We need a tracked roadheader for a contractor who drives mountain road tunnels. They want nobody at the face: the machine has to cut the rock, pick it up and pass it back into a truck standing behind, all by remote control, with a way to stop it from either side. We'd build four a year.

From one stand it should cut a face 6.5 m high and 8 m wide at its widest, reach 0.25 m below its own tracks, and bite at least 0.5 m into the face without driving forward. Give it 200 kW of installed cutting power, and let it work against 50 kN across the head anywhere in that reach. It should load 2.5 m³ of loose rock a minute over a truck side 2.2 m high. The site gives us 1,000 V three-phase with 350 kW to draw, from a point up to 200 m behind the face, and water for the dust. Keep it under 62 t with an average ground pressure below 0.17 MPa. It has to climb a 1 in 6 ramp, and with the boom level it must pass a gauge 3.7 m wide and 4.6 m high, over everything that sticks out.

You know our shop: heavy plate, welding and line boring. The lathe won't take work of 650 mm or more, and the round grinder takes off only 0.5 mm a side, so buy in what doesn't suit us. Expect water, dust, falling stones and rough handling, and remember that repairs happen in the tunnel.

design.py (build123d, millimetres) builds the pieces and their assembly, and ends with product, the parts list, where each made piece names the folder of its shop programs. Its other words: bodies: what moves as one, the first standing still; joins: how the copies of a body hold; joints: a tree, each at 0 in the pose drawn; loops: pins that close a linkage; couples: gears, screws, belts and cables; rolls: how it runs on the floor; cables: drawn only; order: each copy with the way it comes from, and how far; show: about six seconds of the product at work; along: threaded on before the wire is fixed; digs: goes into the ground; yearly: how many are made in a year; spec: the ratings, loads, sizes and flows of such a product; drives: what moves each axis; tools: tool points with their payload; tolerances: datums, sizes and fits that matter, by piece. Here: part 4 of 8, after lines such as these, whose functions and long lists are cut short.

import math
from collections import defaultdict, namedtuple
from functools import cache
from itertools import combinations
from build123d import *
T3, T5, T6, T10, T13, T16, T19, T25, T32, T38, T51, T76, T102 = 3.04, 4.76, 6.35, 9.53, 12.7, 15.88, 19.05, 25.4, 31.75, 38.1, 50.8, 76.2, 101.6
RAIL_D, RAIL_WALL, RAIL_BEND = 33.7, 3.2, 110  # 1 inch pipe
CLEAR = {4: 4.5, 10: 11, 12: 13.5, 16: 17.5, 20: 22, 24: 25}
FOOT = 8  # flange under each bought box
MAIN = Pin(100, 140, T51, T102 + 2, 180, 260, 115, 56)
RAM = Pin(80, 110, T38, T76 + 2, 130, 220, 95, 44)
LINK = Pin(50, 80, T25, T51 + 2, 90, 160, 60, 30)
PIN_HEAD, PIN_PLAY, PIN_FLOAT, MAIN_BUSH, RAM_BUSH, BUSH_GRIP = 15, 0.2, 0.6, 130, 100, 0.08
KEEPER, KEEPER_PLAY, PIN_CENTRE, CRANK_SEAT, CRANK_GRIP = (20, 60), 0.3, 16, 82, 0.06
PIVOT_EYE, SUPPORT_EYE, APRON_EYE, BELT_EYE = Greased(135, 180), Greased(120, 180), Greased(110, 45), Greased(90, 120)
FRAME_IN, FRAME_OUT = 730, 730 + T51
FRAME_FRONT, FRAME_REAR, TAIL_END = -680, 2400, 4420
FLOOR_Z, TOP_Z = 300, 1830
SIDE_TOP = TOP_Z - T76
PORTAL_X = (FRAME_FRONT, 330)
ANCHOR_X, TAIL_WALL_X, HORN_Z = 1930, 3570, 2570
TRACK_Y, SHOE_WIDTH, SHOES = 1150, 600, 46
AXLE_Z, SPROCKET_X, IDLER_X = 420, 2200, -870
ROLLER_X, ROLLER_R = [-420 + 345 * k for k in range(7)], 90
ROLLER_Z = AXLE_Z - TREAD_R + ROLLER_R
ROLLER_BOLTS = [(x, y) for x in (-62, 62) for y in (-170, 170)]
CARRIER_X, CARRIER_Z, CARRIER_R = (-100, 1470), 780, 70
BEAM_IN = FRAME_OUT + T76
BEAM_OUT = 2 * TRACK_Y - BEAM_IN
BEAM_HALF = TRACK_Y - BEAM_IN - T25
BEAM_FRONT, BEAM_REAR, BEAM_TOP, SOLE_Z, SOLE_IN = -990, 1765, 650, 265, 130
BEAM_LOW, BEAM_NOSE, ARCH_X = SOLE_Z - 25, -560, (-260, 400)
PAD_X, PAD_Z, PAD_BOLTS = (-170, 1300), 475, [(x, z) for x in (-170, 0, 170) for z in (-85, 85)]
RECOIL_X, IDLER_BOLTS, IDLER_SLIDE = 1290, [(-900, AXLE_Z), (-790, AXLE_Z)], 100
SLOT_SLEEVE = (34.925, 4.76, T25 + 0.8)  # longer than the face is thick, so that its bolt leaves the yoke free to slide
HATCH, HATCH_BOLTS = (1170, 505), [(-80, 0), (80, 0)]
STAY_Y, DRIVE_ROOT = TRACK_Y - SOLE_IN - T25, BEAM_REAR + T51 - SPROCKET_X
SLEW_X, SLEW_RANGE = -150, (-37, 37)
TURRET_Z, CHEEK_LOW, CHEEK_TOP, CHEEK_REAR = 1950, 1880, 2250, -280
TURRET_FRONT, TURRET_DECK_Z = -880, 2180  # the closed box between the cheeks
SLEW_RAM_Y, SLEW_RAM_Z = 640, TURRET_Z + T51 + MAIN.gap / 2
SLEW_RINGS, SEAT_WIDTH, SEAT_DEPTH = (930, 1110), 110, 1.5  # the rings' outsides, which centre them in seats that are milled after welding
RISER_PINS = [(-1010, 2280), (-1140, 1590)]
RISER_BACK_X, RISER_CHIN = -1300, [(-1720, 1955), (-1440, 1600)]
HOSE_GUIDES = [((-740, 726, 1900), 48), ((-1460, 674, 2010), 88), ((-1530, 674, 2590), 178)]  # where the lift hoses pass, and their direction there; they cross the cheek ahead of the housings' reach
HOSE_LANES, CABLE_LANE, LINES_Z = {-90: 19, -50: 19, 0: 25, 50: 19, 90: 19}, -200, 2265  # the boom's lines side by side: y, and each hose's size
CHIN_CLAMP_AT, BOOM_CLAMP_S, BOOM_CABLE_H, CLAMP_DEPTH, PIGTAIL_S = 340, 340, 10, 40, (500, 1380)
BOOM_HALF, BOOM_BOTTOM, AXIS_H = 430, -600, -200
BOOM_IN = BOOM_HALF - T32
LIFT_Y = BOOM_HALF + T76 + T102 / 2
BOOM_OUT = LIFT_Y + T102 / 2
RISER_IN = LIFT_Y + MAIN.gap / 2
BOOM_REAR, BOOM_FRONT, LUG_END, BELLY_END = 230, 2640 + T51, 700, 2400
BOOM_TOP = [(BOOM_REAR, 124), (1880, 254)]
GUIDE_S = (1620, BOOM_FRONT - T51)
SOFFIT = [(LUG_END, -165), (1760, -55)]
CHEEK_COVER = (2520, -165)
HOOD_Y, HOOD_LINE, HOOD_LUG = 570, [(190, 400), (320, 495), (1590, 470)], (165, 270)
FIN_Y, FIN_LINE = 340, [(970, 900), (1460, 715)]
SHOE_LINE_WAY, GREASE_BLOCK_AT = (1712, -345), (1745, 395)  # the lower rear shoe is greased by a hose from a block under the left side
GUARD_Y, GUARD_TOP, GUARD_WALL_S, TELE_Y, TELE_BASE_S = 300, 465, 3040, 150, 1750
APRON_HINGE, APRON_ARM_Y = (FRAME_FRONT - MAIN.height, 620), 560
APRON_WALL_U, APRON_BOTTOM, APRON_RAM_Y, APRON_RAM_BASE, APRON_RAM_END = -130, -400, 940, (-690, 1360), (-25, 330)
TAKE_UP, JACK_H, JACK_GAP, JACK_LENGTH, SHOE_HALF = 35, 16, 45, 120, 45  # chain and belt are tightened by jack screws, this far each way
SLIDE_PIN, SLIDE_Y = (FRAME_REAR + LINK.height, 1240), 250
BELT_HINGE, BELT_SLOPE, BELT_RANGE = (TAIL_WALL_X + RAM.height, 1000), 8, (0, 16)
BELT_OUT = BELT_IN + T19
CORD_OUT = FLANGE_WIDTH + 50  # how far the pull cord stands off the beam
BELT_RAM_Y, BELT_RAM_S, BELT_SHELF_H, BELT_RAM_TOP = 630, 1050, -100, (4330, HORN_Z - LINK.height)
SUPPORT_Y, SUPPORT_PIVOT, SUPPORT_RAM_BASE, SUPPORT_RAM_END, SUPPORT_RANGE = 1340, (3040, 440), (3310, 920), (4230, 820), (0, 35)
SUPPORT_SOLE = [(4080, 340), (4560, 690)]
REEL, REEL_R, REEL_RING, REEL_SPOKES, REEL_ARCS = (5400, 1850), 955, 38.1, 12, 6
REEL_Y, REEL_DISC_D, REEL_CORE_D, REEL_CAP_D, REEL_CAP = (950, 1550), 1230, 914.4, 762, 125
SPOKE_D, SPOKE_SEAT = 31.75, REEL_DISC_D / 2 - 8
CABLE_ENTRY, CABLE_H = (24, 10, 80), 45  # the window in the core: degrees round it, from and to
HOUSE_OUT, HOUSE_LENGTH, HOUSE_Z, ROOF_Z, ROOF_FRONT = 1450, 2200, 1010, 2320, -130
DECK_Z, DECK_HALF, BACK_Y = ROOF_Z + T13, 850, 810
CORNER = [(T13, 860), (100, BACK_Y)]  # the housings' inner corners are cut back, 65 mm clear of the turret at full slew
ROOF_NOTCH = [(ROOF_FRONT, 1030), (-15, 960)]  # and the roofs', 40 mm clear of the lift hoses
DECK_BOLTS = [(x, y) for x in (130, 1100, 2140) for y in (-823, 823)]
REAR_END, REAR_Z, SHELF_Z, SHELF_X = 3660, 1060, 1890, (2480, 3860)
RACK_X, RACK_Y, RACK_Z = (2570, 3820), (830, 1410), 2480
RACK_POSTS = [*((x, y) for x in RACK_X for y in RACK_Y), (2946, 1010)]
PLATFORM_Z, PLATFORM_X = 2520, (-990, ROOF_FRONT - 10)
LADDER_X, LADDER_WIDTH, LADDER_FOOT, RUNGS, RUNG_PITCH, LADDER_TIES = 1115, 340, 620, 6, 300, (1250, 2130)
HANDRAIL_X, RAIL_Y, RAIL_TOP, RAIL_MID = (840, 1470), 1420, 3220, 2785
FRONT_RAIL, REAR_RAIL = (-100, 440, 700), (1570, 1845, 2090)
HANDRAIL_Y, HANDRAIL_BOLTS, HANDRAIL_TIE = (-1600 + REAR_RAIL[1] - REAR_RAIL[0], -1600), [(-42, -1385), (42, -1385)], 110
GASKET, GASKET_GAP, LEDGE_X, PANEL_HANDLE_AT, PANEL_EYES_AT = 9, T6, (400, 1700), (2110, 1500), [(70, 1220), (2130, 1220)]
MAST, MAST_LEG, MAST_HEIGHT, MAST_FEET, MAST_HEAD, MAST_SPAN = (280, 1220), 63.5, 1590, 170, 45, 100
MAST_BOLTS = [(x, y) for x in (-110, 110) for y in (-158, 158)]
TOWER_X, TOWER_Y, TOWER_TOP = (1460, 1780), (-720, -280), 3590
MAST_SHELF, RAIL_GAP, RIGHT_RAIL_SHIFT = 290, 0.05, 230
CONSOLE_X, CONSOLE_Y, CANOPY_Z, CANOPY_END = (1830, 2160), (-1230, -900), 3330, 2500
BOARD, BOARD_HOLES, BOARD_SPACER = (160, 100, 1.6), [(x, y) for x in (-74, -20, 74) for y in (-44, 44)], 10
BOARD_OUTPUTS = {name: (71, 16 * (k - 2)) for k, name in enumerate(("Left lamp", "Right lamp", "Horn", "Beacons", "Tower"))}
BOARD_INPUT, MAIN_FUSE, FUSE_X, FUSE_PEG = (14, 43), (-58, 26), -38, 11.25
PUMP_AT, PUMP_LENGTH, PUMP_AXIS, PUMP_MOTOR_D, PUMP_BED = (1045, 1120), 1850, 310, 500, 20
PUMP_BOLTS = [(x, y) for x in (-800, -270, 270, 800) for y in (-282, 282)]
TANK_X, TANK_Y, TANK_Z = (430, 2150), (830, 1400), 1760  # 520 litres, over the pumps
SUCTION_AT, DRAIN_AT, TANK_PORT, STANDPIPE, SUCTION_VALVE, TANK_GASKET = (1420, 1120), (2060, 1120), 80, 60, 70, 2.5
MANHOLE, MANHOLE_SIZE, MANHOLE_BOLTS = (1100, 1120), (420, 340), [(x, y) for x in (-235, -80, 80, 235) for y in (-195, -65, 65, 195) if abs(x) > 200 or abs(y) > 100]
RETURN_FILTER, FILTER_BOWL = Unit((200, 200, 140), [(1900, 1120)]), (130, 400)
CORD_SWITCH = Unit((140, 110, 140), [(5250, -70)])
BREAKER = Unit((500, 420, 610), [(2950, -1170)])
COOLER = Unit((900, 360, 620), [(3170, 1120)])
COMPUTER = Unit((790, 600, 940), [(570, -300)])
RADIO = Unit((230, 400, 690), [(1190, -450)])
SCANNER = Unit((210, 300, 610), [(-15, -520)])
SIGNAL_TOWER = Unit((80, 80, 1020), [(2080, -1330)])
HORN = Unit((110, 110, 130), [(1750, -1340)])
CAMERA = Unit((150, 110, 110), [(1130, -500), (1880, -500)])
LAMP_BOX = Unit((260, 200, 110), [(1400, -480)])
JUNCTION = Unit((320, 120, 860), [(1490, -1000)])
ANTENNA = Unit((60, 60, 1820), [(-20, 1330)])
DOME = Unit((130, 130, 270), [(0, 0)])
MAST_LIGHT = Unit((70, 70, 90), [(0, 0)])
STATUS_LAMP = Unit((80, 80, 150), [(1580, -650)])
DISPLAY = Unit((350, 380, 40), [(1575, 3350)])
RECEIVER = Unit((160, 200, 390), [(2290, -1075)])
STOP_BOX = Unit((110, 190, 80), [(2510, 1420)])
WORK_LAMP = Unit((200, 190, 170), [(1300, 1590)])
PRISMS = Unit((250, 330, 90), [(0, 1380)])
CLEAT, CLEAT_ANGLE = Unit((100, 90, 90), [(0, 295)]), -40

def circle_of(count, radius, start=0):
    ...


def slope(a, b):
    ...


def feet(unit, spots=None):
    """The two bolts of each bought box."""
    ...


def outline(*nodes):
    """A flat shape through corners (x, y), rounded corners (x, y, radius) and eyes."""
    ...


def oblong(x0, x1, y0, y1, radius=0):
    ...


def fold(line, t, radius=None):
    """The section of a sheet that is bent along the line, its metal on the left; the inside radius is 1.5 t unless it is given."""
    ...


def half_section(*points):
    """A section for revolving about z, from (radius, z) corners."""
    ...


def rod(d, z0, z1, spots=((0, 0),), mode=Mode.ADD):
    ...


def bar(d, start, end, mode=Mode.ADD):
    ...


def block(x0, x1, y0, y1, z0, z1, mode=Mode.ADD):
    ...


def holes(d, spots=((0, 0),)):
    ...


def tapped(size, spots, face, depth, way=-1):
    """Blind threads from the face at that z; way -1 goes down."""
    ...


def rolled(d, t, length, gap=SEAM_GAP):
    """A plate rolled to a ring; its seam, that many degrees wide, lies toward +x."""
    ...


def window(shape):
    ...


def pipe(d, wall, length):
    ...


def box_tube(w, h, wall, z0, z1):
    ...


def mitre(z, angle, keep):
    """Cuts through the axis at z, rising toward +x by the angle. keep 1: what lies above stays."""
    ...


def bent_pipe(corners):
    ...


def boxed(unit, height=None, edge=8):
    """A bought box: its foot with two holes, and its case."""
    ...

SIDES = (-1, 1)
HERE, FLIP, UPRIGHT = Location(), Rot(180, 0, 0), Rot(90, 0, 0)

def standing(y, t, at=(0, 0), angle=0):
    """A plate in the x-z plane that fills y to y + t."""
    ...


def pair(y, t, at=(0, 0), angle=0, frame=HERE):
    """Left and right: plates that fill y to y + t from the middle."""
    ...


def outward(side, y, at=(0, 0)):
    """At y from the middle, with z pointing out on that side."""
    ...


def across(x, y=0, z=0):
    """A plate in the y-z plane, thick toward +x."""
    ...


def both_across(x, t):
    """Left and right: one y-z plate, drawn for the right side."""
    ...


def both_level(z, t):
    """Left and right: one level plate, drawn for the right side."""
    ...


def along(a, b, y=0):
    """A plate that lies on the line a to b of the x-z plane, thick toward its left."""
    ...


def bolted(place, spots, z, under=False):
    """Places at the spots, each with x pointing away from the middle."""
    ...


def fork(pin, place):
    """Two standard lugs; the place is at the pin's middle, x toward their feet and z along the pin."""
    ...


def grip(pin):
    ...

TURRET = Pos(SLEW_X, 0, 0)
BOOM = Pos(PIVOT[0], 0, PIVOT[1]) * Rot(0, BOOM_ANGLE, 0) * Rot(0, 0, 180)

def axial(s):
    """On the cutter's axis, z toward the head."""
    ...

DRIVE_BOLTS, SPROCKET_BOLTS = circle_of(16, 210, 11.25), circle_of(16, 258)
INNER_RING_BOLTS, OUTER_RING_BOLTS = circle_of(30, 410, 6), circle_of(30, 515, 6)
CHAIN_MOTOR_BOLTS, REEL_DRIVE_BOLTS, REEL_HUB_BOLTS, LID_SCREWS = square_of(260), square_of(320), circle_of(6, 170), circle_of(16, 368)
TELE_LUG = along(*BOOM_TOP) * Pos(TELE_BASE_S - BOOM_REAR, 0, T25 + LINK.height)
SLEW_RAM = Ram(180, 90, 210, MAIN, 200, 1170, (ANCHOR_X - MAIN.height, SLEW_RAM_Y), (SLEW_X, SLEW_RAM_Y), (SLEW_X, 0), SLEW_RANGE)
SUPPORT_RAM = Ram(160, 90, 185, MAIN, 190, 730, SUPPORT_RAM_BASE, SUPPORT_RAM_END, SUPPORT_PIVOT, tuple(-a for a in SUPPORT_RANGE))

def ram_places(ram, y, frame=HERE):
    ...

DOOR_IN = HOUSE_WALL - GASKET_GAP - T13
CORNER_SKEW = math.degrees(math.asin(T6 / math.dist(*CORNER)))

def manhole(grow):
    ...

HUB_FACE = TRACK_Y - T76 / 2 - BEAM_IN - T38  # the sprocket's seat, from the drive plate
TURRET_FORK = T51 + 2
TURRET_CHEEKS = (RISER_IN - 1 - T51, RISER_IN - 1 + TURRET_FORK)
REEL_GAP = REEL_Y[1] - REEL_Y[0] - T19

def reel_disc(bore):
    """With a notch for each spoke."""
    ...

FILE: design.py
@cache
def make_outer_reel_disc():
    with BuildPart() as p:
        reel_disc(REEL_CAP_D - 2 * T25)
        holes(130, [(-130, 460)])
    return p.part


@cache
def make_reel_core():  # the cable's inner end goes in by a window opposite the seam
    arc, low, high = CABLE_ENTRY
    with BuildPart() as p:
        rolled(REEL_CORE_D, T10, REEL_GAP)
        revolve(Rot(0, 0, 180 - arc / 2) * half_section((400, low), (500, low), (500, high), (400, high)), revolution_arc=arc, mode=Mode.SUBTRACT)
    return p.part


@cache
def make_cable_cleat():
    with BuildPart() as p:
        boxed(CLEAT)
        bar(58, (-CLEAT.size[0], 0, CABLE_H), (CLEAT.size[0], 0, CABLE_H), Mode.SUBTRACT)
    return p.part


@cache
def make_reel_spoke():
    with BuildPart() as p:
        rod(SPOKE_D, 0, REEL_R - REEL_RING / 2 - SPOKE_SEAT - 0.15)
    return p.part


@cache
def make_reel_rim():  # each ring is welded from six rolled lengths
    with BuildPart() as p:
        with BuildSketch(Plane.XZ):
            with Locations((REEL_R, 0)):
                Circle(REEL_RING / 2)
        revolve(axis=Axis.Z, revolution_arc=360 / REEL_ARCS)
    return p.part


@cache
def make_reel_cap():
    with BuildPart() as p:
        pipe(REEL_CAP_D, T25, REEL_CAP)
        tapped(12, LID_SCREWS, REEL_CAP, 20)
    return p.part


@cache
def make_reel_lid():
    with BuildPart() as p:
        rod(REEL_CAP_D + 16, 0, T6)
        holes(CLEAR[12], LID_SCREWS)
    return p.part


LID_HANDLE = [(-75, 0), (-75, 50), (75, 50), (75, 0)], T5, 70


@cache
def make_lid_handle():
    line, t, length = LID_HANDLE
    with BuildPart() as p:
        extrude(fold(line, t), length)
    return p.part


@cache
def make_cable_coil():  # 230 m of 58 mm cable, drawn as one wound body
    turns, layers, core = 10, 6, REEL_CORE_D / 2 + 0.1
    step = (REEL_GAP - 16) / turns
    top = core + layers * step
    outer = [(top - 14 * (k % 2 == 0), 8 + k * step / 2) for k in range(2 * turns + 1)]
    flank = [(core + k * step / 2, 22 if k % 2 == 0 else 0.1 if k < 4 else 8) for k in range(2 * layers - 1)]
    with BuildPart() as p:
        revolve(half_section(*flank, *outer, *[(r, REEL_GAP - z) for r, z in flank[::-1]]))
    return p.part


# ================================================================ Decks, rails and masts

DECK_TOP = DECK_Z + T13


@cache
def make_centre_deck():
    with BuildPart() as p:
        extrude(outline((ROOF_FRONT, -720), (ROOF_NOTCH[1][0], -DECK_HALF), (HOUSE_LENGTH, -DECK_HALF, 20), (HOUSE_LENGTH, DECK_HALF, 20), (ROOF_NOTCH[1][0], DECK_HALF), (ROOF_FRONT, 720)), T13)
        holes(CLEAR[12], DECK_BOLTS)
        holes(12, feet(COMPUTER) + feet(RADIO) + feet(SCANNER))
    return p.part


PLATFORM = [(600, -60), (600, 0), (-600, 0), (-600, -60)], T6, PLATFORM_X[1] - PLATFORM_X[0]


@cache
def make_platform():
    line, t, length = PLATFORM
    with BuildPart() as p:
        extrude(fold(line, t), length)
    return p.part


@cache
def make_platform_bracket():
    top = PLATFORM_Z - T6
    with BuildPart() as p:
        extrude(outline((60, DECK_TOP), (PLATFORM_X[1], top), (-880, top), (-880, top - 40), (ROOF_FRONT - 60, DECK_TOP)), T19)
    return p.part


def rail_hoop(start, post, end):
    """Up from the roof, along the top, and back to the post at the mid rail's height."""
    return [(0, 0, 0), (0, 0, RAIL_TOP - DECK_Z), (end - start, 0, RAIL_TOP - DECK_Z), (end - start, 0, RAIL_MID - DECK_Z), (post - start + RAIL_D / 2 + RAIL_GAP, 0, RAIL_MID - DECK_Z)]


HANDRAIL = [(0, HANDRAIL_Y[0], DECK_Z + T13), (0, HANDRAIL_Y[0], 3130), (0, HANDRAIL_Y[1], 3130), (0, HANDRAIL_Y[1], LADDER_TIES[0]), (0, -HOUSE_OUT, LADDER_TIES[0])]


@cache
def make_front_rail():
    with BuildPart() as p:
        bent_pipe(rail_hoop(*FRONT_RAIL))
    return p.part


@cache
def make_rear_rail():
    with BuildPart() as p:
        bent_pipe(rail_hoop(*REAR_RAIL))
    return p.part


@cache
def make_handrail():
    with BuildPart() as p:
        bent_pipe(HANDRAIL)
    return p.part


@cache
def make_handrail_foot():  # bolted on the roof; it holds both of the rail's legs
    with BuildPart() as p:
        extrude(oblong(-65, 65, HANDRAIL_Y[1] + RAIL_D / 2 + RAIL_GAP, HANDRAIL_Y[0] + 45, 15), T13)
        holes(CLEAR[12], HANDRAIL_BOLTS)
    return p.part


@cache
def make_rail_post():
    with BuildPart() as p:
        pipe(RAIL_D, RAIL_WALL, RAIL_TOP - DECK_Z - RAIL_D / 2 - RAIL_GAP)
    return p.part


@cache
def make_long_mid_rail():
    with BuildPart() as p:
        pipe(RAIL_D, RAIL_WALL, FRONT_RAIL[1] - FRONT_RAIL[0] - RAIL_D - 2 * RAIL_GAP)
    return p.part


@cache
def make_short_mid_rail():
    with BuildPart() as p:
        pipe(RAIL_D, RAIL_WALL, REAR_RAIL[1] - REAR_RAIL[0] - RAIL_D - 2 * RAIL_GAP)
    return p.part


LADDER_TUBE, LADDER_GAP = (50.8, 127, 3), 50


@cache
def make_stringer():
    with BuildPart() as p:
        box_tube(*LADDER_TUBE, 0, (RUNGS - 1) * RUNG_PITCH + 100)
    return p.part


@cache
def make_rung():
    with BuildPart() as p:
        box_tube(*LADDER_TUBE, -LADDER_WIDTH / 2, LADDER_WIDTH / 2)
    return p.part


@cache
def make_ladder_tie():
    half = LADDER_TUBE[0] / 2
    with BuildPart() as p:
        extrude(oblong(-half, half, -half, half), LADDER_GAP)
    return p.part


MAST_LEAN = math.degrees(math.atan2(MAST_FEET - MAST_HEAD, MAST_HEIGHT))
MAST_LEG_LENGTH = math.hypot(MAST_FEET - MAST_HEAD, MAST_HEIGHT)


@cache
def make_mast_foot():
    with BuildPart() as p:
        extrude(oblong(-215, 215, -180, 180, 15), T16)
        holes(CLEAR[12], MAST_BOLTS)
    return p.part


@cache
def make_mast_leg():
    with BuildPart() as p:
        box_tube(MAST_LEG, MAST_LEG, 4, -20, MAST_LEG_LENGTH + 20)
        mitre(0, MAST_LEAN, 1)
        mitre(MAST_LEG_LENGTH, MAST_LEAN, -1)
    return p.part


@cache
def make_mast_head():
    with BuildPart() as p:
        extrude(oblong(-85, 85, -140, 140, 10), T13)
        holes(12, feet(MAST_LIGHT))
    return p.part


@cache
def make_mast_shelf():
    with BuildPart() as p:
        extrude(oblong(MAST_LEG / 2 - MAST_SPAN, MAST_SPAN - MAST_LEG / 2, -175, 175), T13)
        holes(12, feet(DOME))
    return p.part


@cache
def make_prism_plate():
    height = PRISMS.spots[0][1]
    with BuildPart() as p:
        extrude(oblong(-95, 95, height - 210, height + 210, 10), T13)
        holes(12, feet(PRISMS))
    return p.part


@cache
def make_tower_side():
    with BuildPart() as p:
        extrude(outline((TOWER_X[0], DECK_TOP), (TOWER_X[1], DECK_TOP), (TOWER_X[1], TOWER_TOP), (1340, TOWER_TOP), (TOWER_X[0], 3050)), T13)
        holes(12, feet(DISPLAY))
    return p.part


@cache
def make_tower_wall():
    with BuildPart() as p:
        extrude(oblong(TOWER_Y[0] + T13, TOWER_Y[1] - T13, DECK_TOP, TOWER_TOP), T5)
        window(oblong(TOWER_Y[0] + 130, TOWER_Y[1] - 130, DECK_TOP + 20, DECK_TOP + 120, 30))  # cable way
    return p.part


@cache
def make_tower_roof():
    with BuildPart() as p:
        extrude(oblong(1040, 1970, TOWER_Y[0] - 20, TOWER_Y[1] + 20, 20), T13)
        holes(12, feet(CAMERA) + feet(STATUS_LAMP) + feet(LAMP_BOX))
        holes(40, [(1680, -480)])  # cable way
    return p.part


@cache
def make_console_side():
    with BuildPart() as p:
        extrude(outline((CONSOLE_X[0], DECK_Z), (CONSOLE_X[1], DECK_Z), (CONSOLE_X[1], 2900), (2050, 3000), (2050, CANOPY_Z), (CONSOLE_X[0], CANOPY_Z)), T6)
    return p.part


@cache
def make_console_front():
    with BuildPart() as p:
        extrude(oblong(CONSOLE_Y[0] + T6, CONSOLE_Y[1] - T6, DECK_Z, CANOPY_Z), T5)
    return p.part


@cache
def make_canopy():
    with BuildPart() as p:
        extrude(oblong(CONSOLE_X[0], CANOPY_END, CONSOLE_Y[0], CONSOLE_Y[1]), T13)
        holes(12, feet(RECEIVER))
    return p.part


@cache
def make_canopy_fascia():
    with BuildPart() as p:
        extrude(oblong(CONSOLE_X[0], CANOPY_END, CANOPY_Z - 90, CANOPY_Z + T13, 8), T5)
    return p.part


TANK_IN = TANK_Z + T13
TANK_HALF = ((TANK_X[1] - TANK_X[0]) / 2, (TANK_Y[1] - TANK_Y[0]) / 2)
TANK_SIDE = [(-TANK_HALF[0], -TANK_HALF[1]), (TANK_HALF[0], -TANK_HALF[1]), (TANK_HALF[0], TANK_HALF[1] - T5)], T5, ROOF_Z - TANK_IN


@cache
def make_tank_floor():
    with BuildPart() as p:
        extrude(oblong(TANK_X[0] - 10, HOUSE_LENGTH - T13, BACK_Y + T5, TANK_Y[1] + 8), T13)
        holes(TANK_PORT, [SUCTION_AT, DRAIN_AT])
    return p.part


@cache
def make_tank_side():  # one side and one end
    line, t, height = TANK_SIDE
    with BuildPart() as p:
        extrude(fold(line, t), height)
    return p.part


@cache
def make_tank_cover():
    with BuildPart() as p:
        extrude(manhole(50), T10)
        holes(CLEAR[12], MANHOLE_BOLTS)
    return p.part


@cache
def make_tank_gasket():  # drawn as its bolts squeeze it
    with BuildPart() as p:
        extrude(manhole(48), TANK_GASKET)
        window(manhole(0))
        holes(CLEAR[12], MANHOLE_BOLTS)
    return p.part


@cache
def make_suction_flange():  # its standpipe draws from above the sludge
    with BuildPart() as p:
        extrude(oblong(-67, 67, -65, 65, 14), 25)
        rod(125, 25, SUCTION_VALVE)
        block(-12, 12, 0, 190, 40, 55)  # the valve's lever
        rod(TANK_PORT - 1, -T13 - STANDPIPE, 0)
        holes(72)
    return p.part


@cache
def make_drain_plug():
    with BuildPart() as p:
        rod(100, 0, 8)
        extrude(outline(*circle_of(6, 35)), 20)
        rod(TANK_PORT - 1, -12, 0)
    return p.part


@cache
def make_interface_board():
    with BuildPart() as p:
        extrude(oblong(-BOARD[0] / 2, BOARD[0] / 2, -BOARD[1] / 2, BOARD[1] / 2, 3), BOARD[2])
        holes(4.3, BOARD_HOLES)
        holes(2.7, [(MAIN_FUSE[0], MAIN_FUSE[1] - FUSE_PEG), *((FUSE_X + FUSE_PEG, y) for _, y in BOARD_OUTPUTS.values())])
    return p.part


@cache
def make_board_spacer():
    with BuildPart() as p:
        pipe(8, 1.85, BOARD_SPACER)
    return p.part


# ================================================================ Bought boxes

def make_box(unit):
    with BuildPart() as p:
        boxed(unit)
    return p.part


def make_cabinet(unit):
    """A door with two catches on its left face."""
    length, width, height = unit.size
    with BuildPart() as p:
        boxed(unit)
        block(20 - length / 2, length / 2 - 20, -width / 2 - 8, -width / 2, 70, height - 20)
        for z in (0.3 * height, 0.8 * height):
            bar(28, (length / 2 - 55, -width / 2 - 8, z), (length / 2 - 55, -width / 2 - 20, z))
    return p.part


@cache
def make_breaker():
    """A door with three levers, a window and a push button."""
    length, width, height = BREAKER.size
    door = -width / 2 - 8
    with BuildPart() as p:
        boxed(BREAKER)
        block(20 - length / 2, length / 2 - 20, door, -width / 2, 70, height - 20)
        for x in (-160, -35, 140):
            bar(40, (x, door, 420), (x, door - 22, 420))
            block(x - 60, x + 10, door - 34, door - 18, 408, 432)
        block(-160, 90, door - 2, door, 190, 280)
        bar(50, (130, door, 120), (130, door - 14, 120))
    return p.part


@cache
def make_scanner():
    """Its hood is ribbed, and has a knob on top."""
    length, width, height = SCANNER.size
    with BuildPart() as p:
        boxed(SCANNER, height - 50)
        for x in (-60, 0, 60):
            block(x - 8, x + 8, -width / 2 - 8, -width / 2, 90, height - 90)
        rod(90, height - 50, height)
    return p.part


def make_lamp(unit):
    """A round lamp with a domed top, on a low base."""
    d, height = unit.size[0], unit.size[2]
    with BuildPart() as p:
        boxed(unit, 20)
        revolve(half_section((0, 20), (d / 2 - 8, 20), (d / 2 - 8, height / 3), (d / 2 - 1, height / 3), (d / 2 - 1, height, 0.45 * d), (0, height)))
    return p.part


@cache
def make_junction_box():
    length, width, height = JUNCTION.size
    with BuildPart() as p:
        boxed(JUNCTION._replace(size=(110, width, height)), 230)
        block(-length / 2, length / 2, -width / 2, width / 2, 220, height)
        block(40 - length / 2, 30, -width / 2 - 4, -width / 2, 440, 620)  # terminal cover
    return p.part


@cache
def make_antenna():
    with BuildPart() as p:
        boxed(ANTENNA, 60)
        rod(40, 60, ANTENNA.size[2])
        for z in (530, 945):  # clamps
            rod(60, z - 20, z + 20)
            bar(18, (-100, 0, z), (60, 0, z))
    return p.part


@cache
def make_signal_tower():
    height = SIGNAL_TOWER.size[2]
    with BuildPart() as p:
        boxed(SIGNAL_TOWER, 25)
        rod(24, 25, height - 280)
        rod(70, height - 280, height)
        for z in (height - 210, height - 140, height - 70):
            rod(76, z - 3, z + 3)
    return p.part


@cache
def make_horn():
    with BuildPart() as p:
        boxed(HORN, 25)
        with Locations((0, 0, 75)):
            Sphere(54)
    return p.part


@cache
def make_camera():
    with BuildPart() as p:
        boxed(CAMERA)
        bar(70, (-CAMERA.size[0] / 2 - 25, 0, 60), (0, 0, 60))
    return p.part


@cache
def make_stop_box():
    with BuildPart() as p:
        boxed(STOP_BOX)
        rod(30, STOP_BOX.size[2], STOP_BOX.size[2] + 15, [(0, -45), (0, 45)])
        rod(60, STOP_BOX.size[2] + 15, STOP_BOX.size[2] + 30, [(0, 45)])
    return p.part


@cache
def make_work_lamp():
    with BuildPart() as p:
        boxed(WORK_LAMP, 30)
        revolve(half_section((0, 30), (50, 30), (95, 90), (95, WORK_LAMP.size[2]), (85, WORK_LAMP.size[2]), (85, WORK_LAMP.size[2] - 10), (0, WORK_LAMP.size[2] - 10)))
    return p.part


@cache
def make_prisms():
    with BuildPart() as p:
        boxed(PRISMS, 25)
        rod(105, 25, PRISMS.size[2], [(x, y) for x in (-70, 70) for y in (-100, 100)])
    return p.part


def make_valve_bank(unit, sections):
    """Its sections side by side, each with a solenoid and four ports."""
    length, width, height = unit.size
    places = [length * ((k + 0.5) / sections - 0.5) for k in range(sections)]
    with BuildPart() as p:
        boxed(unit, height - 80)
        rod(46, height - 80, height, [(x, -width / 2 + 35) for x in places])
        rod(28, height - 80, height - 45, [(x, y) for x in places for y in (-26, 6, 64, 96)])
    return p.part


@cache
def make_pump_set():  # bed, motor with its terminal box, bell housing and two pumps in tandem
    half, wide = PUMP_LENGTH / 2, PUMP_MOTOR_D / 2 + 50
    with BuildPart() as p:
        extrude(oblong(-half, half, -wide, wide, 20), PUMP_BED)
        holes(CLEAR[16], PUMP_BOLTS)
        block(100 - half, -75, -200, 200, PUMP_BED, PUMP_AXIS)
        bar(PUMP_MOTOR_D, (-half, 0, PUMP_AXIS), (25, 0, PUMP_AXIS))
        block(-660, -390, -130, 130, PUMP_AXIS, 615)
        bar(350, (25, 0, PUMP_AXIS), (175, 0, PUMP_AXIS))
        block(175, 580, -130, 130, PUMP_AXIS - 130, PUMP_AXIS + 130)
        block(580, half, -110, 110, PUMP_AXIS - 110, PUMP_AXIS + 110)
        block(620, 680, -90, 90, PUMP_BED, PUMP_AXIS)
    return p.part


@cache
def make_return_filter():  # its bowl hangs in the tank, and its element lifts out through its lid
    (d, depth), height = FILTER_BOWL, RETURN_FILTER.size[2]
    with BuildPart() as p:
        boxed(RETURN_FILTER, height - 25, 40)
        rod(d + 30, height - 25, height)
        rod(d, -depth, 0)
    return p.part


@cache
def make_cord_switch():
    with BuildPart() as p:
        boxed(CORD_SWITCH)
        bar(24, (-CORD_SWITCH.size[0] / 2 - 30, 0, CORD_OUT), (CORD_SWITCH.size[0] / 2 + 30, 0, CORD_OUT))
    return p.part


def make_motor_set(unit):
    """A motor and the pump on its flange, on one bed."""
    length, width, height = unit.size
    axis = height - width / 2 - 20
    with BuildPart() as p:
        boxed(unit, axis - width / 3)
        bar(width - 10, (-length / 2, 0, axis), (length / 6, 0, axis))
        bar(width / 2, (length / 6, 0, axis), (length / 2, 0, axis))
        block(-length / 4, 0, -width / 5, width / 5, axis, height)
    return p.part


@cache
def make_cooler():
    length, width, height = COOLER.size
    with BuildPart() as p:
        boxed(COOLER)
        for x in (-length / 4, length / 4):
            bar(420, (x, width / 2 - 30, height / 2), (x, width / 2, height / 2), Mode.SUBTRACT)
            bar(140, (x, width / 2 - 30, height / 2), (x, width / 2, height / 2))
    return p.part


# ================================================================ Putting it together

PLACES, BODIES, JOINS, PUT_AT = defaultdict(list), defaultdict(list, frame=[]), [], {}

NAMED = {MAIN: "Main", RAM: "Ram", LINK: "Link"}
WORLD = {"up": (0, 0, 1), "down": (0, 0, -1), "front": (-1, 0, 0), "rear": (1, 0, 0), "over": tuple(BOOM.z_axis.direction)}
OWN = {sign + axis: tuple(way * (axis == a) for a in "xyz") for sign, way in (("+", 1), ("-", -1)) for axis in "xyz"}
SIDE_NAME = {-1: "left", 1: "right"}


def copy_at(piece, place, body):
    PLACES[piece].append(place)
    BODIES[body].append(f"{piece}-{len(PLACES[piece])}")
    return BODIES[body][-1]


def route(way, place, side):
    """The moves by which a piece would leave its place: "up 20, out 700"; +x to -z are its own axes."""
    if way in ("wound", "threaded"):
        return {"in_place": way}
    legs = []
    for word, length in (leg.split() for leg in way.split(",")):
        heading = (place * Pos(OWN[word])).position - place.position if word in OWN else WORLD.get(word, (0, side if word == "out" else -side, 0))
        legs.append(([round(c, 6) + 0.0 for c in heading], float(length)))
    return {"from": legs[0][0], "travel": legs[0][1]} if len(legs) == 1 else {"path": [[round(c * length, 4) for c in heading] for heading, length in legs]}


def keeper(pin, head, piece, body):
    """A keeper beside a pin's head. It is welded on as soon as the lug under that head is in place."""
    seen = [(place.inverse() * head).position for place in PLACES[piece]]
    off = lambda p: min(-p.Z, p.Z - pin.lug, p.Z - T51, key=abs)
    nearest = min(seen, key=lambda p: (abs(off(p)) > 2, round(math.hypot(p.X, p.Y)), -p.Y))
    lug, place = f"{piece}-{seen.index(nearest) + 1}", head * Pos(pin.flat + KEEPER_PLAY, 0, off(nearest) - T13)
    copy, (steps, step) = copy_at("Keeper", place, body), PUT_AT[lug]
    steps.insert(steps.index(step) + 1, {"put": [copy], **route("-z 10", place, 0)})
    JOINS.append([copy, lug, "weld"])


class Bench:
    """A sub-assembly: its copies, the joins between them, and the steps that build it."""

    def __init__(self, name, body, side=0):
        self.name, self.body, self.side, self.steps, self.last, self.first = name, body, side, [], {}, None

    def put(self, piece, places, way, *to, join=None, body=None):
        """to: the copies or pieces that it is joined to; in a row of copies, each takes those at its own place."""
        places = places if isinstance(places, list) else [places]
        copies = [copy_at(piece, place, body or self.body) for place in places]
        for k, (copy, place) in enumerate(zip(copies, places)):
            side = self.side or (math.copysign(1, place.position.Y) if abs(place.position.Y) > 1 else SIDES[2 * k // len(places)])
            self.steps.append({"put": [copy], **route(way, place, side)})
            PUT_AT[copy] = self.steps, self.steps[-1]
            for row in (self.last.get(other, [other]) for other in to):
                JOINS.extend([copy, other, join] for other in row[k * len(row) // len(places):-(-(k + 1) * len(row) // len(places))])
        self.last[piece], self.first = copies, self.first or places[0]
        return copies

    def every(self, *pieces):
        """For a piece that spans a row: all of the row's copies."""
        return [copy for piece in pieces for copy in self.last[piece]]

    def weld(self, piece, places, way="up 100", *to):
        return self.put(piece, places, way, *to, join="weld")

    def press(self, piece, places, into, way, body=None):
        return self.put(piece, places, way, into, join="press", body=body)

    def bush(self, piece, places, into, way, *eyes):
        """Pressed in with its hole, which lies along x, toward the eye's grease nipple."""
        self.press(piece, places, into, way)
        middle = (T102 if piece == "Main bush" else T76) / 2
        self.put("Grease nipple", [place * Pos(eyes[k % len(eyes)].rim, 0, middle) * Rot(0, 90, 0) for k, place in enumerate(places)], "+z 8")

    def jack(self, seats, *to):
        """Block, lock nut and screw. A seat is on the side wall under the screw's tip: x the way it pushes, z outward."""
        behind = lambda seat, back, height: seat * Location(Plane((-back, 0, height), x_dir=(0, 0, 1), z_dir=(-1, 0, 0)))
        self.weld("Jack block", [behind(seat, JACK_GAP, 0) for seat in seats], "+x 50", *to)
        self.put("Nut M16", [behind(seat, JACK_GAP + T25, JACK_H) for seat in seats], "+z 20")
        self.bolt(16, JACK_LENGTH, [behind(seat, JACK_LENGTH, JACK_H) for seat in seats], way=f"+z {JACK_LENGTH + 2}, out 200")

    def unit(self, parts, way):
        """A bought unit: its parts as (piece, place, body)."""
        for piece, place, body in parts:
            self.last[piece] = [copy_at(piece, place, body)]
        self.first = self.first or parts[0][1]
        self.steps.append({"put": [self.last[part[0]][0] for part in parts], **route(way, parts[0][1], self.side or math.copysign(1, parts[0][1].position.Y))})

    def bolt(self, size, length, places, body=None, kind="Bolt", way=None):
        """Bolts that lie side by side go in together, unless each needs its own way."""
        if way:
            return self.put(f"{kind} M{size}x{length}", places, way, body=body)
        steps = defaultdict(list)
        for place in places:
            steps[tuple(route("+z 1", place, 0)["from"])].append(copy_at(f"{kind} M{size}x{length}", place, body or self.body))
        self.steps += [{"put": copies, "from": list(heading), "travel": length + 2} for heading, copies in steps.items()]

    def cap(self, pin, place, way, body=None, bolt_way=None):
        self.put(f"{NAMED[pin]} cap", place, way, body=body)
        self.bolt(20, 40, [place * Pos(0, 0, T13)], body, way=bolt_way or way)

    def pin(self, pin, place, way, lug=None, body=None, spare=3, bolt_way=None, then=""):
        """The place is at the pin's middle, z from head to cap; the way is the cap's. lug: the piece under its head, if that is no standard lug."""
        head = place * Pos(0, 0, -grip(pin) / 2)
        keeper(pin, head, lug or f"{NAMED[pin]} lug", body or self.body)
        self.put(f"{NAMED[pin]} pin", head, f"-z {grip(pin) + spare:.0f}{then}", body=body)
        self.cap(pin, place * Pos(0, 0, grip(pin) / 2 + PIN_FLOAT), way, body, bolt_way)

    def lugs(self, pin, places, way, *to):
        return self.weld(f"{NAMED[pin]} lug", [lug for place in places for lug in fork(pin, place)], way, *to)

    def cylinder(self, name, place, side, way):
        self.unit([(f"{name} {part}", place, f"{SIDE_NAME[side]} {name.lower()} {part}") for part in ("barrel", "rod")], way)

    def box(self, piece, unit, places, way, bolts="+z 22"):
        self.put(piece, places, way)
        self.bolt(12, 20, [bolt for place in places for bolt in bolted(place, feet(unit, [(0, 0)]), FOOT)], way=bolts)

    def fit(self, other, way):
        self.steps += [{"group": other.name, "steps": other.steps}, {"put": ["@" + other.name], **route(way, other.first, other.side or -1)}]
        self.last |= other.last
        self.first = self.first or other.first


def pinned(side, y, at, frame=HERE, head=1):
    """A pin that lies across the machine; head 1: its head is on the outside."""
    return frame * Pos(at[0], side * y, at[1]) * Rot(90 * side * head, 0, 0)


def forks(y, at, angle, frame=HERE):
    """Left and right: the places of two pairs of lugs, their feet toward that angle."""
    return [frame * standing(side * y, 0, at, angle) for side in SIDES]


def sited(unit, z, place=HERE):
    return [place * Pos(x, y, z) for x, y in unit.spots]


def one(side, places):
    return places[side > 0]


def hose_guides(y, *guides):
    """Left and right: standing out from the plates whose faces lie at y."""
    return [Location(Plane((x, side * y, z), x_dir=Vector(0, side, 0).cross(way), z_dir=way)) * Pos(0, 0, -T16 / 2)
            for side in SIDES for (x, _, z), angle in guides for way in [Vector(math.cos(math.radians(angle)), 0, math.sin(math.radians(angle)))]]


# ---- Main frame, with its housings and rails

machine = Bench("machine", "frame")
machine.weld("Frame floor", Pos(0, 0, FLOOR_Z))
machine.weld("Portal", [across(x) for x in PORTAL_X], "up 50", "Frame floor")
machine.weld("Rear wall", across(FRAME_REAR - T38), "up 50", "Frame floor")
machine.lugs(MAIN, forks(APRON_ARM_Y, APRON_HINGE, 0), "up 50", "Portal-1")
machine.lugs(LINK, forks(SLIDE_Y, SLIDE_PIN, 180), "up 50", "Rear wall")
machine.weld("Frame side", pair(FRAME_IN, T51), "up 50", "Frame floor", *machine.every("Portal"), "Rear wall")
machine.weld("Frame top", TURRET * Pos(0, 0, SIDE_TOP), "up 500", "Portal", "Frame side")
machine.weld("Anchor wall", across(ANCHOR_X), "up 500", "Frame side")
SLEW_BASES = [Pos(SLEW_RAM.base[0], side * SLEW_RAM_Y, SLEW_RAM_Z) for side in SIDES]
machine.lugs(MAIN, SLEW_BASES, "up 300", "Anchor wall")
machine.weld("Ram bracket", both_across(APRON_RAM_BASE[0] + RAM.height, T51), "up 50", "Frame side")
machine.weld("Ram gusset", [place for row in zip(*(both_level(APRON_RAM_BASE[1] + way * 85 - T25 / 2, T25) for way in SIDES)) for place in row], "out 50", "Frame side", "Ram bracket")
machine.lugs(RAM, forks(APRON_RAM_Y, APRON_RAM_BASE, 0), "up 50", "Ram bracket")
machine.weld("Tail side", pair(FRAME_OUT - T38, T38), "up 50", "Frame side")
machine.weld("Tail wall", across(TAIL_WALL_X - T38), "up 50", "Tail side")
BELT_EYE_Y = BELT_OUT + T76 / 2
machine.lugs(RAM, forks(BELT_EYE_Y, BELT_HINGE, 180), "up 50", "Tail wall")
machine.weld("Horn plate", both_level(HORN_Z, T38), "up 50", "Tail side")
machine.lugs(LINK, forks(BELT_RAM_Y, BELT_RAM_TOP, 90), "rear 50", "Horn plate")

machine.weld("Left floor", Pos(0, 0, HOUSE_Z), "up 50", "Frame side-1")
machine.weld("Right floor", Pos(0, 0, HOUSE_Z), "up 50", "Frame side-2")
machine.last["Floor"] = ["Left floor-1", "Right floor-1"]
machine.weld("Panel ledge", [Pos(x, 0, 0) * one(side, both_level(HOUSE_Z - T6, T6)) for side in SIDES for x in LEDGE_X], "out 100", "Floor")
machine.weld("Front wall", both_across(0, T13), "up 50", "Frame side", "Frame top", "Floor")
machine.weld("End wall", both_across(HOUSE_LENGTH - T13, T13), "up 50", "Frame side", "Floor")
machine.weld("Mounting wall", standing(-BACK_Y, T13), "up 50", "Left floor", "End wall-1")
machine.weld("Splash wall", standing(BACK_Y, T5), "up 50", "Right floor", "End wall-2")
corners = [Pos(CORNER[0][0], side * CORNER[0][1], 0) * Rot(0, 0, side * (slope(*CORNER) - CORNER_SKEW)) * one(side, pair(0, T6)) for side in SIDES]
machine.last["Back wall"] = machine.every("Mounting wall", "Splash wall")
machine.weld("Corner plate", corners, "up 1300", "Floor", "Front wall", "Back wall")
machine.weld("Tank floor", Pos(0, 0, TANK_Z), "+y 100", "Splash wall", "End wall-2")
JOINS.append([*machine.weld("Tank side", [Pos(sum(TANK_X) / 2, sum(TANK_Y) / 2, TANK_IN) * Rot(0, 0, turn) for turn in (0, 180)], "up 50", "Tank floor"), "weld"])
machine.weld("Suction flange", Pos(*SUCTION_AT, TANK_Z) * Rot(0, 180, 0), "down 100", "Tank floor")
machine.weld("Drain plug", Pos(*DRAIN_AT, TANK_Z) * FLIP, "down 100", "Tank floor")
machine.weld("Door frame", pair(DOOR_IN, T13), "up 50", "Floor", "Front wall", "End wall")
machine.weld("Left roof", Pos(0, 0, ROOF_Z), "up 50", "Mounting wall", "Front wall-1", "End wall-1", "Corner plate-1", "Door frame-1")
machine.weld("Right roof", Pos(0, 0, ROOF_Z), "up 50", "Splash wall", "Front wall-2", "End wall-2", "Corner plate-2", "Door frame-2", "Tank side")
for side, roof in zip(SIDES, ("Left roof-1", "Right roof-1")):
    machine.last["Roof"] = [roof]
    edge = Pos(RIGHT_RAIL_SHIFT * (side > 0), side * RAIL_Y, 0)
    machine.weld("Front rail", edge * Pos(FRONT_RAIL[0], 0, DECK_Z), "up 50", "Roof")
    machine.weld("Rail post", edge * Pos(FRONT_RAIL[1], 0, DECK_Z), "out 50", "Roof", "Front rail")
    machine.weld("Long mid rail", edge * across(FRONT_RAIL[0] + RAIL_D / 2 + RAIL_GAP, 0, RAIL_MID), "out 50", "Front rail", "Rail post")
    machine.weld("Rear rail", Pos(REAR_RAIL[0], side * RAIL_Y, DECK_Z), "up 50", "Roof")
    machine.weld("Rail post", Pos(REAR_RAIL[1], side * RAIL_Y, DECK_Z), "out 50", "Roof", "Rear rail")
    machine.weld("Short mid rail", across(REAR_RAIL[0] + RAIL_D / 2 + RAIL_GAP, side * RAIL_Y, RAIL_MID), "out 50", "Rail post", "Rear rail")
machine.weld("Console side", [standing(y, T6) for y in (CONSOLE_Y[0], CONSOLE_Y[1] - T6)], "up 50", "Left roof")
machine.weld("Console front", across(CONSOLE_X[0]), "up 50", "Left roof", "Console side")
machine.weld("Canopy", Pos(0, 0, CANOPY_Z), "up 50", "Console side", "Console front")
machine.weld("Canopy fascia", [standing(y, T5) for y in (CONSOLE_Y[0] - T5, CONSOLE_Y[1])], "up 50", "Console side", "Canopy")

machine.weld("Rear floor", both_level(REAR_Z, T25), "out 50", "Tail side")
machine.weld("Support gusset", [place for row in zip(both_across(2800, T51), both_across(3130, T51)) for place in row], "out 50", "Tail side", "Rear floor")
machine.weld("Support cheek", pair(SUPPORT_Y - MAIN.gap / 2 - T51, T51), "out 50", "Rear floor", "Support gusset")
machine.weld("Support cheek", pair(SUPPORT_Y + MAIN.gap / 2, T51), "out 50", "Rear floor")
machine.weld("Cheek plate", pair(SUPPORT_Y + MAIN.gap / 2 + T51, T10, (2980, 935)), "out 50", "Support cheek")
machine.weld("Rear end wall", both_across(REAR_END - T13, T13), "up 50", "Tail side", "Rear floor")
machine.weld("Rear panel", pair(HOUSE_OUT - T13, T13), "up 50", "Rear floor", "Rear end wall")
machine.weld("Shelf", both_level(SHELF_Z, T19), "out 50", "Tail side", "Rear end wall", "Rear panel")
machine.weld("Shelf kerb", pair(HOUSE_OUT + 20 - T10, T10, (0, SHELF_Z + T19)), "up 50", "Shelf")
machine.weld("Rack post", [Pos(x, -y, SHELF_Z + T19) for x, y in RACK_POSTS], "up 50", "Shelf-1")
machine.weld("Rack top", Pos(0, 0, RACK_Z), "up 50", "Rack post")

# ---- Crawlers and rear supports

for side in SIDES:
    name, middle = SIDE_NAME[side], side * TRACK_Y
    crawler = Bench(f"{name} crawler", "frame", side)
    crawler.weld("Track web", one(side, pair(BEAM_IN, T25)))
    crawler.weld("Track end", one(side, both_across(BEAM_REAR, T51)), "up 50", "Track web")
    crawler.weld("Track rib", across(RECOIL_X, middle), "up 50", "Track web")
    crawler.weld("Track arch", [across(x, middle) for x in ARCH_X], "up 50", "Track web")
    crawler.weld("Track face", one(side, pair(BEAM_OUT - T25, T25)), "up 50", "Track end", "Track rib", "Track arch")
    crawler.last["Wall"] = crawler.every("Track web", "Track face")[::side]
    crawler.weld("Track sole", [Pos(0, middle, 0) * place for place in both_level(SOLE_Z, T25)], "down 100", "Wall", "Track end", "Track rib", *crawler.every("Track arch"))
    crawler.weld("Idler rail", [Pos(0, middle, 0) * place for place in both_level(AXLE_Z + IDLER_SLIDE + 0.5, T51)], "up 150", "Wall")
    crawler.weld("Track stay", one(side, pair(STAY_Y, T25)), "up 400", "Track end", "Track rib", one(-side, crawler.last["Track sole"]))
    crawler.weld("Track top", one(side, both_level(BEAM_TOP, T25)), "up 50", "Wall", "Track end", "Track rib", "Track arch", "Track stay")
    crawler.weld("Track pad", [one(side, pair(FRAME_OUT, T76, (x, PAD_Z))) for x in PAD_X], "up 50", "Track web")
    crawler.weld("Drive plate", one(side, pair(BEAM_IN, T38, (SPROCKET_X, AXLE_Z))), "up 50", "Track end")
    crawler.weld("Drive ring", outward(side, BEAM_IN + T38, (SPROCKET_X, AXLE_Z)), "out 50", "Drive plate")
    crawler.weld("Drive cheek", one(side, pair(STAY_Y, T25, (SPROCKET_X, AXLE_Z))), "out 50", "Track end", "Drive ring")
    crawler.weld("Carrier post", [place for x in CARRIER_X for place in pair(BEAM_HALF, T25, (x, CARRIER_Z), frame=Pos(0, middle, 0))], "up 50", "Track top")
    crawler.weld("Track gusset", [one(side, both_across(x, T19)) for x in CARRIER_X], "out 50", "Track face", "Track top")
    crawler.weld("Track lip", one(side, both_level(BEAM_LOW, T19)), "out 50", "Track face", "Track end")
    if side < 0:
        crawler.weld("Step", one(side, both_level(590, T19)), "out 50", "Track face")
    crawler.put("Hatch", outward(side, BEAM_OUT, HATCH), "+z 20")
    crawler.bolt(12, 30, bolted(outward(side, BEAM_OUT, HATCH), HATCH_BOLTS, T10))
    drive = outward(side, BEAM_IN + T38, (SPROCKET_X, AXLE_Z))
    crawler.unit([("Final drive case", drive, "frame"), ("Final drive hub", drive, f"{name} sprocket")], "+z 260")
    crawler.bolt(20, 75, bolted(drive, DRIVE_BOLTS, -T38, under=True))
    crawler.put("Sprocket", drive * Pos(0, 0, HUB_FACE), "+z 520", body=f"{name} sprocket")
    crawler.bolt(20, 110, bolted(drive, SPROCKET_BOLTS, HUB_FACE + T76), f"{name} sprocket")
    idler = standing(middle, 0, (IDLER_X, AXLE_Z))
    crawler.unit([("Idler yoke", idler, "frame"), ("Idler wheel", idler, f"{name} idler")], "front 2400")
    crawler.bolt(24, 90, [across(RECOIL_X + T51, middle, AXLE_Z)], way="rear 100, down 300")
    crawler.put("Slot sleeve", [outward(side, BEAM_OUT - T25 - 0.3, spot) for spot in IDLER_BOLTS], "+z 30")
    washers = [outward(side, BEAM_OUT - T25 - 0.3 + SLOT_SLEEVE[2], spot) for spot in IDLER_BOLTS]
    crawler.put("Slot washer", washers, "+z 30")
    crawler.bolt(24, 75, [place * Pos(0, 0, T5) for place in washers])
    crawler.put("Track roller", [standing(middle, 0, (x, ROLLER_Z)) for x in ROLLER_X], "down 150")
    crawler.bolt(20, 60, [bolt for x in ROLLER_X for bolt in bolted(Pos(x, middle, 0), ROLLER_BOLTS, ROLLER_Z + 10, under=True)])
    crawler.put("Carrier roller", [standing(middle, 0, (x, CARRIER_Z)) for x in CARRIER_X], "up 150")
    crawler.bolt(20, 60, [Pos(0, middle, 0) * outward(way, BEAM_HALF + T25, (x, CARRIER_Z)) for x in CARRIER_X for way in SIDES])
    crawler.put("Track", standing(middle, 0), "wound")
    machine.fit(crawler, "out 900")
    machine.bolt(24, 90, [bolt for x in PAD_X for bolt in bolted(outward(side, FRAME_IN, (x, PAD_Z)), PAD_BOLTS, 0, under=True)], way="in 600, up 110, front 2200")

    support = Bench(f"{name} support", f"{name} support", side)
    support.weld("Support arm", one(side, pair(SUPPORT_Y - T102 / 2, T102)))
    support.weld("Support ear", pair(T102 / 2, T51, frame=Pos(0, side * SUPPORT_Y, 0)), "up 50", "Support arm")
    support.weld("Support foot", along(*SUPPORT_SOLE[::-1], side * SUPPORT_Y) * Pos(-20, 0, 0), "out 250", "Support arm")
    support.bush("Main bush", [one(side, pair(SUPPORT_Y - T102 / 2, T102, SUPPORT_PIVOT, SUPPORT_EYE.angle))], "Support arm", "+z 110", SUPPORT_EYE)
    support.cylinder("Support", one(side, ram_places(SUPPORT_RAM, SUPPORT_Y)), side, "up 250")
    support.pin(MAIN, pinned(side, SUPPORT_Y, SUPPORT_RAM_END), "in 100", "Support ear")
    machine.fit(support, "rear 550")
    for spot in (SUPPORT_PIVOT, SUPPORT_RAM_BASE):
        machine.pin(MAIN, pinned(side, SUPPORT_Y, spot), "in 50, down 50", "Support cheek")

# ---- Turret and riser

turret = Bench("turret", "turret")
turret.weld("Turret base", TURRET * Pos(0, 0, TURRET_Z))
turret.weld("Turret drum", TURRET * Pos(0, 0, TURRET_Z + T51), "up 50", "Turret base")
turret.weld("Turret wall", across(TURRET_FRONT), "up 50", "Turret base")
turret.weld("Slew lug", [TURRET * place for place in both_level(SLEW_RAM_Z + MAIN.gap / 2, T51)], "out 250", "Turret drum")
turret.weld("Turret deck", TURRET * Pos(0, 0, TURRET_DECK_Z), "up 50", "Turret drum", "Turret wall")
turret.last["Inner cheek"] = turret.weld("Turret cheek", pair(TURRET_CHEEKS[0], T51), "out 250", "Turret base", "Turret deck", "Turret wall", "Slew lug")
turret.weld("Turret filler", pair(TURRET_CHEEKS[0] + T51, TURRET_FORK), "out 200", "Turret base", "Slew lug", "Inner cheek")
turret.weld("Turret cheek", pair(TURRET_CHEEKS[1], T51), "out 100", "Turret base", "Slew lug", "Turret filler")
turret.weld("Turret lid", both_level(CHEEK_TOP, T19), "up 250", "Turret cheek", "Turret filler", "Inner cheek")
turret.weld("Hose guide", hose_guides(TURRET_CHEEKS[1] + T51, HOSE_GUIDES[0]), "out 50", "Turret cheek")
turret.weld("Keeper", [outward(side, TURRET_CHEEKS[1] + T51, (RISER_PINS[0][0] + 100, RISER_PINS[0][1])) for side in SIDES], "out 50", "Turret cheek")
turret.unit([("Slewing outer ring", TURRET * Pos(0, 0, TOP_Z + 25), "turret"), ("Slewing inner ring", TURRET * Pos(0, 0, TOP_Z - SEAT_DEPTH), "frame")], "down 500")
turret.bolt(24, 140, bolted(TURRET, OUTER_RING_BOLTS, TOP_Z + 25, under=True))
for side in SIDES:
    turret.cylinder("Slew", one(side, SLEW_BASES) * Rot(0, 0, 180), side, "out 250")
    turret.pin(MAIN, Pos(SLEW_X, side * SLEW_RAM_Y, SLEW_RAM_Z) * FLIP, "down 100", "Slew lug")
machine.fit(turret, "up 1.7, front 2700")
machine.bolt(24, 120, bolted(TURRET, INNER_RING_BOLTS, SIDE_TOP, under=True), way="down 200, -x 350, up 650")
for side in SIDES:
    machine.pin(MAIN, one(side, SLEW_BASES) * FLIP, "down 50, in 350, up 50")

riser = Bench("riser", "turret")
riser.weld("Riser back", across(RISER_BACK_X))
riser.weld("Riser web", pair(LIFT_Y - MAIN.gap / 2 - T51, T51), "up 50", "Riser back")
riser.weld("Riser side", pair(RISER_IN, T51), "up 50", "Riser back")
riser.weld("Riser chin", along(*RISER_CHIN[::-1]), "front 500", "Riser web", "Riser side")
riser.weld("Hose guide", hose_guides(RISER_IN + T51, *HOSE_GUIDES[1:]), "out 50", "Riser side")
HOSE_CLAMPS = [across(RISER_BACK_X + T38, 0, LINES_Z), along(*RISER_CHIN[::-1]) * Pos(CHIN_CLAMP_AT, 0, 0) * Rot(0, 0, 90) * FLIP]
riser.weld("Hose clamp", HOSE_CLAMPS[0], "+z 50", "Riser back")
riser.weld("Hose clamp", HOSE_CLAMPS[1], "+z 50", "Riser chin")
CABLE_CLAMPS = [across(RISER_BACK_X + T38, CABLE_LANE, LINES_Z)]
riser.weld("Cable clamp", CABLE_CLAMPS[0], "+z 50", "Riser back")
machine.fit(riser, "front 400")
for side in SIDES:
    for spot in RISER_PINS:
        machine.pin(RAM, pinned(side, RISER_IN + T51 / 2, spot), "in 50, up 50", "Turret cheek", "turret")
    cover = outward(side, TURRET_CHEEKS[1] + T51 + PIN_HEAD, RISER_PINS[0])
    machine.put("Post cap", cover, "+z 30", body="turret")
    machine.bolt(PIN_CENTRE, 40, [cover * Pos(0, 0, T6)], "turret")

# ---- Boom

boom = Bench("boom", "boom")
boom.weld("Boom bottom", BOOM * Pos(0, 0, BOOM_BOTTOM - T25))
boom.weld("Boom end", BOOM * across(BOOM_REAR), "rear 50", "Boom bottom")
HOSE_CLAMPS.append(BOOM * Pos(BOOM_CLAMP_S, 0, BOOM_BOTTOM) * Rot(0, 0, -90))
CABLE_CLAMPS.append(BOOM * across(BOOM_REAR + T25, -CABLE_LANE, BOOM_CABLE_H))
boom.weld("Hose clamp", HOSE_CLAMPS[2], "+z 50", "Boom bottom")
boom.weld("Cable clamp", CABLE_CLAMPS[1], "+z 50", "Boom end")
GREASE_BLOCK = BOOM * standing(GREASE_BLOCK_AT[1], T25, (GREASE_BLOCK_AT[0], BOOM_BOTTOM - T25))
boom.weld("Grease block", GREASE_BLOCK, "-y 50", "Boom bottom")
boom.put("Grease nipple", GREASE_BLOCK * Pos(0, -27, 0) * FLIP, "+z 8")
boom.weld("Guide plate", [axial(s) for s in GUIDE_S], "up 900", "Boom bottom")
boom.weld("Boom side", pair(BOOM_IN, T32, frame=BOOM), "out 50", "Boom bottom", "Boom end", *boom.every("Guide plate"))
boom.weld("Lug spacer", pair(BOOM_HALF, T76, frame=BOOM), "up 50", "Boom side")
boom.weld("Pivot lug", pair(BOOM_HALF + T76, T102, frame=BOOM), "up 50", "Lug spacer")
boom.weld("Ear pad", pair(BOOM_HALF, T25, frame=BOOM), "up 50", "Boom side")
boom.weld("Lift ear", pair(BOOM_HALF + T25, T51, frame=BOOM), "up 50", "Ear pad")
boom.weld("Boom rib", [BOOM * place for place in both_across(2420, T25)], "up 200", "Boom side")
boom.weld("Boom soffit", [BOOM * along(*SOFFIT) * Pos(3, 0, 0) * place for place in both_level(0, T19)], "up 200", "Boom side")
boom.weld("Boom cheek", pair(BOOM_OUT - T25, T25, frame=BOOM), "up 250", "Pivot lug", "Boom rib", "Boom soffit")
boom.weld("Lift ear", pair(BOOM_OUT, T51, frame=BOOM), "up 50", "Boom cheek")
boom.weld("Wiper cover", pair(BOOM_OUT, T38, frame=BOOM), "up 50", "Boom cheek")
boom.weld("Boom top", BOOM * along(*BOOM_TOP), "up 2000", "Boom end", "Boom side", "Pivot lug", "Boom cheek")
boom.lugs(LINK, forks(TELE_Y, (0, 0), -90, BOOM * TELE_LUG), "up 400", "Boom top")
boom.weld("Rubbing plate", BOOM * Pos(0, 0, BOOM_BOTTOM - T25 - T38), "out 1100", "Boom bottom")
boom.weld("Belly guard", BOOM * across(BOOM_REAR + 210, 0, BOOM_BOTTOM - T25), "out 1050", "Boom bottom")
boom.weld("Hood side", pair(HOOD_Y - T10, T10, frame=BOOM), "out 100", "Boom top")
boom.weld("Link lug", pair(HOOD_Y - T10 - T25, T25, HOOD_LUG, frame=BOOM), "in 50, rear 300", "Hood side")
boom.weld("Hood roof", BOOM * standing(-HOOD_Y, 2 * HOOD_Y), "out 1200", "Hood side")
boom.weld("Fin", pair(FIN_Y, T13, frame=BOOM), "out 300", "Hood roof")
boom.weld("Fin top", BOOM * along(*FIN_LINE), "up 450", "Fin")
boom.bush("Main bush", pair(BOOM_HALF + T76, T102, angle=PIVOT_EYE.angle, frame=BOOM), "Pivot lug", "+z 110", PIVOT_EYE)
for side in SIDES:
    boom.put("Link cap", BOOM * outward(side, BOOM_OUT, CHEEK_COVER), "+z 20")
    boom.bolt(20, 40, [BOOM * outward(side, BOOM_OUT + T13, CHEEK_COVER)])
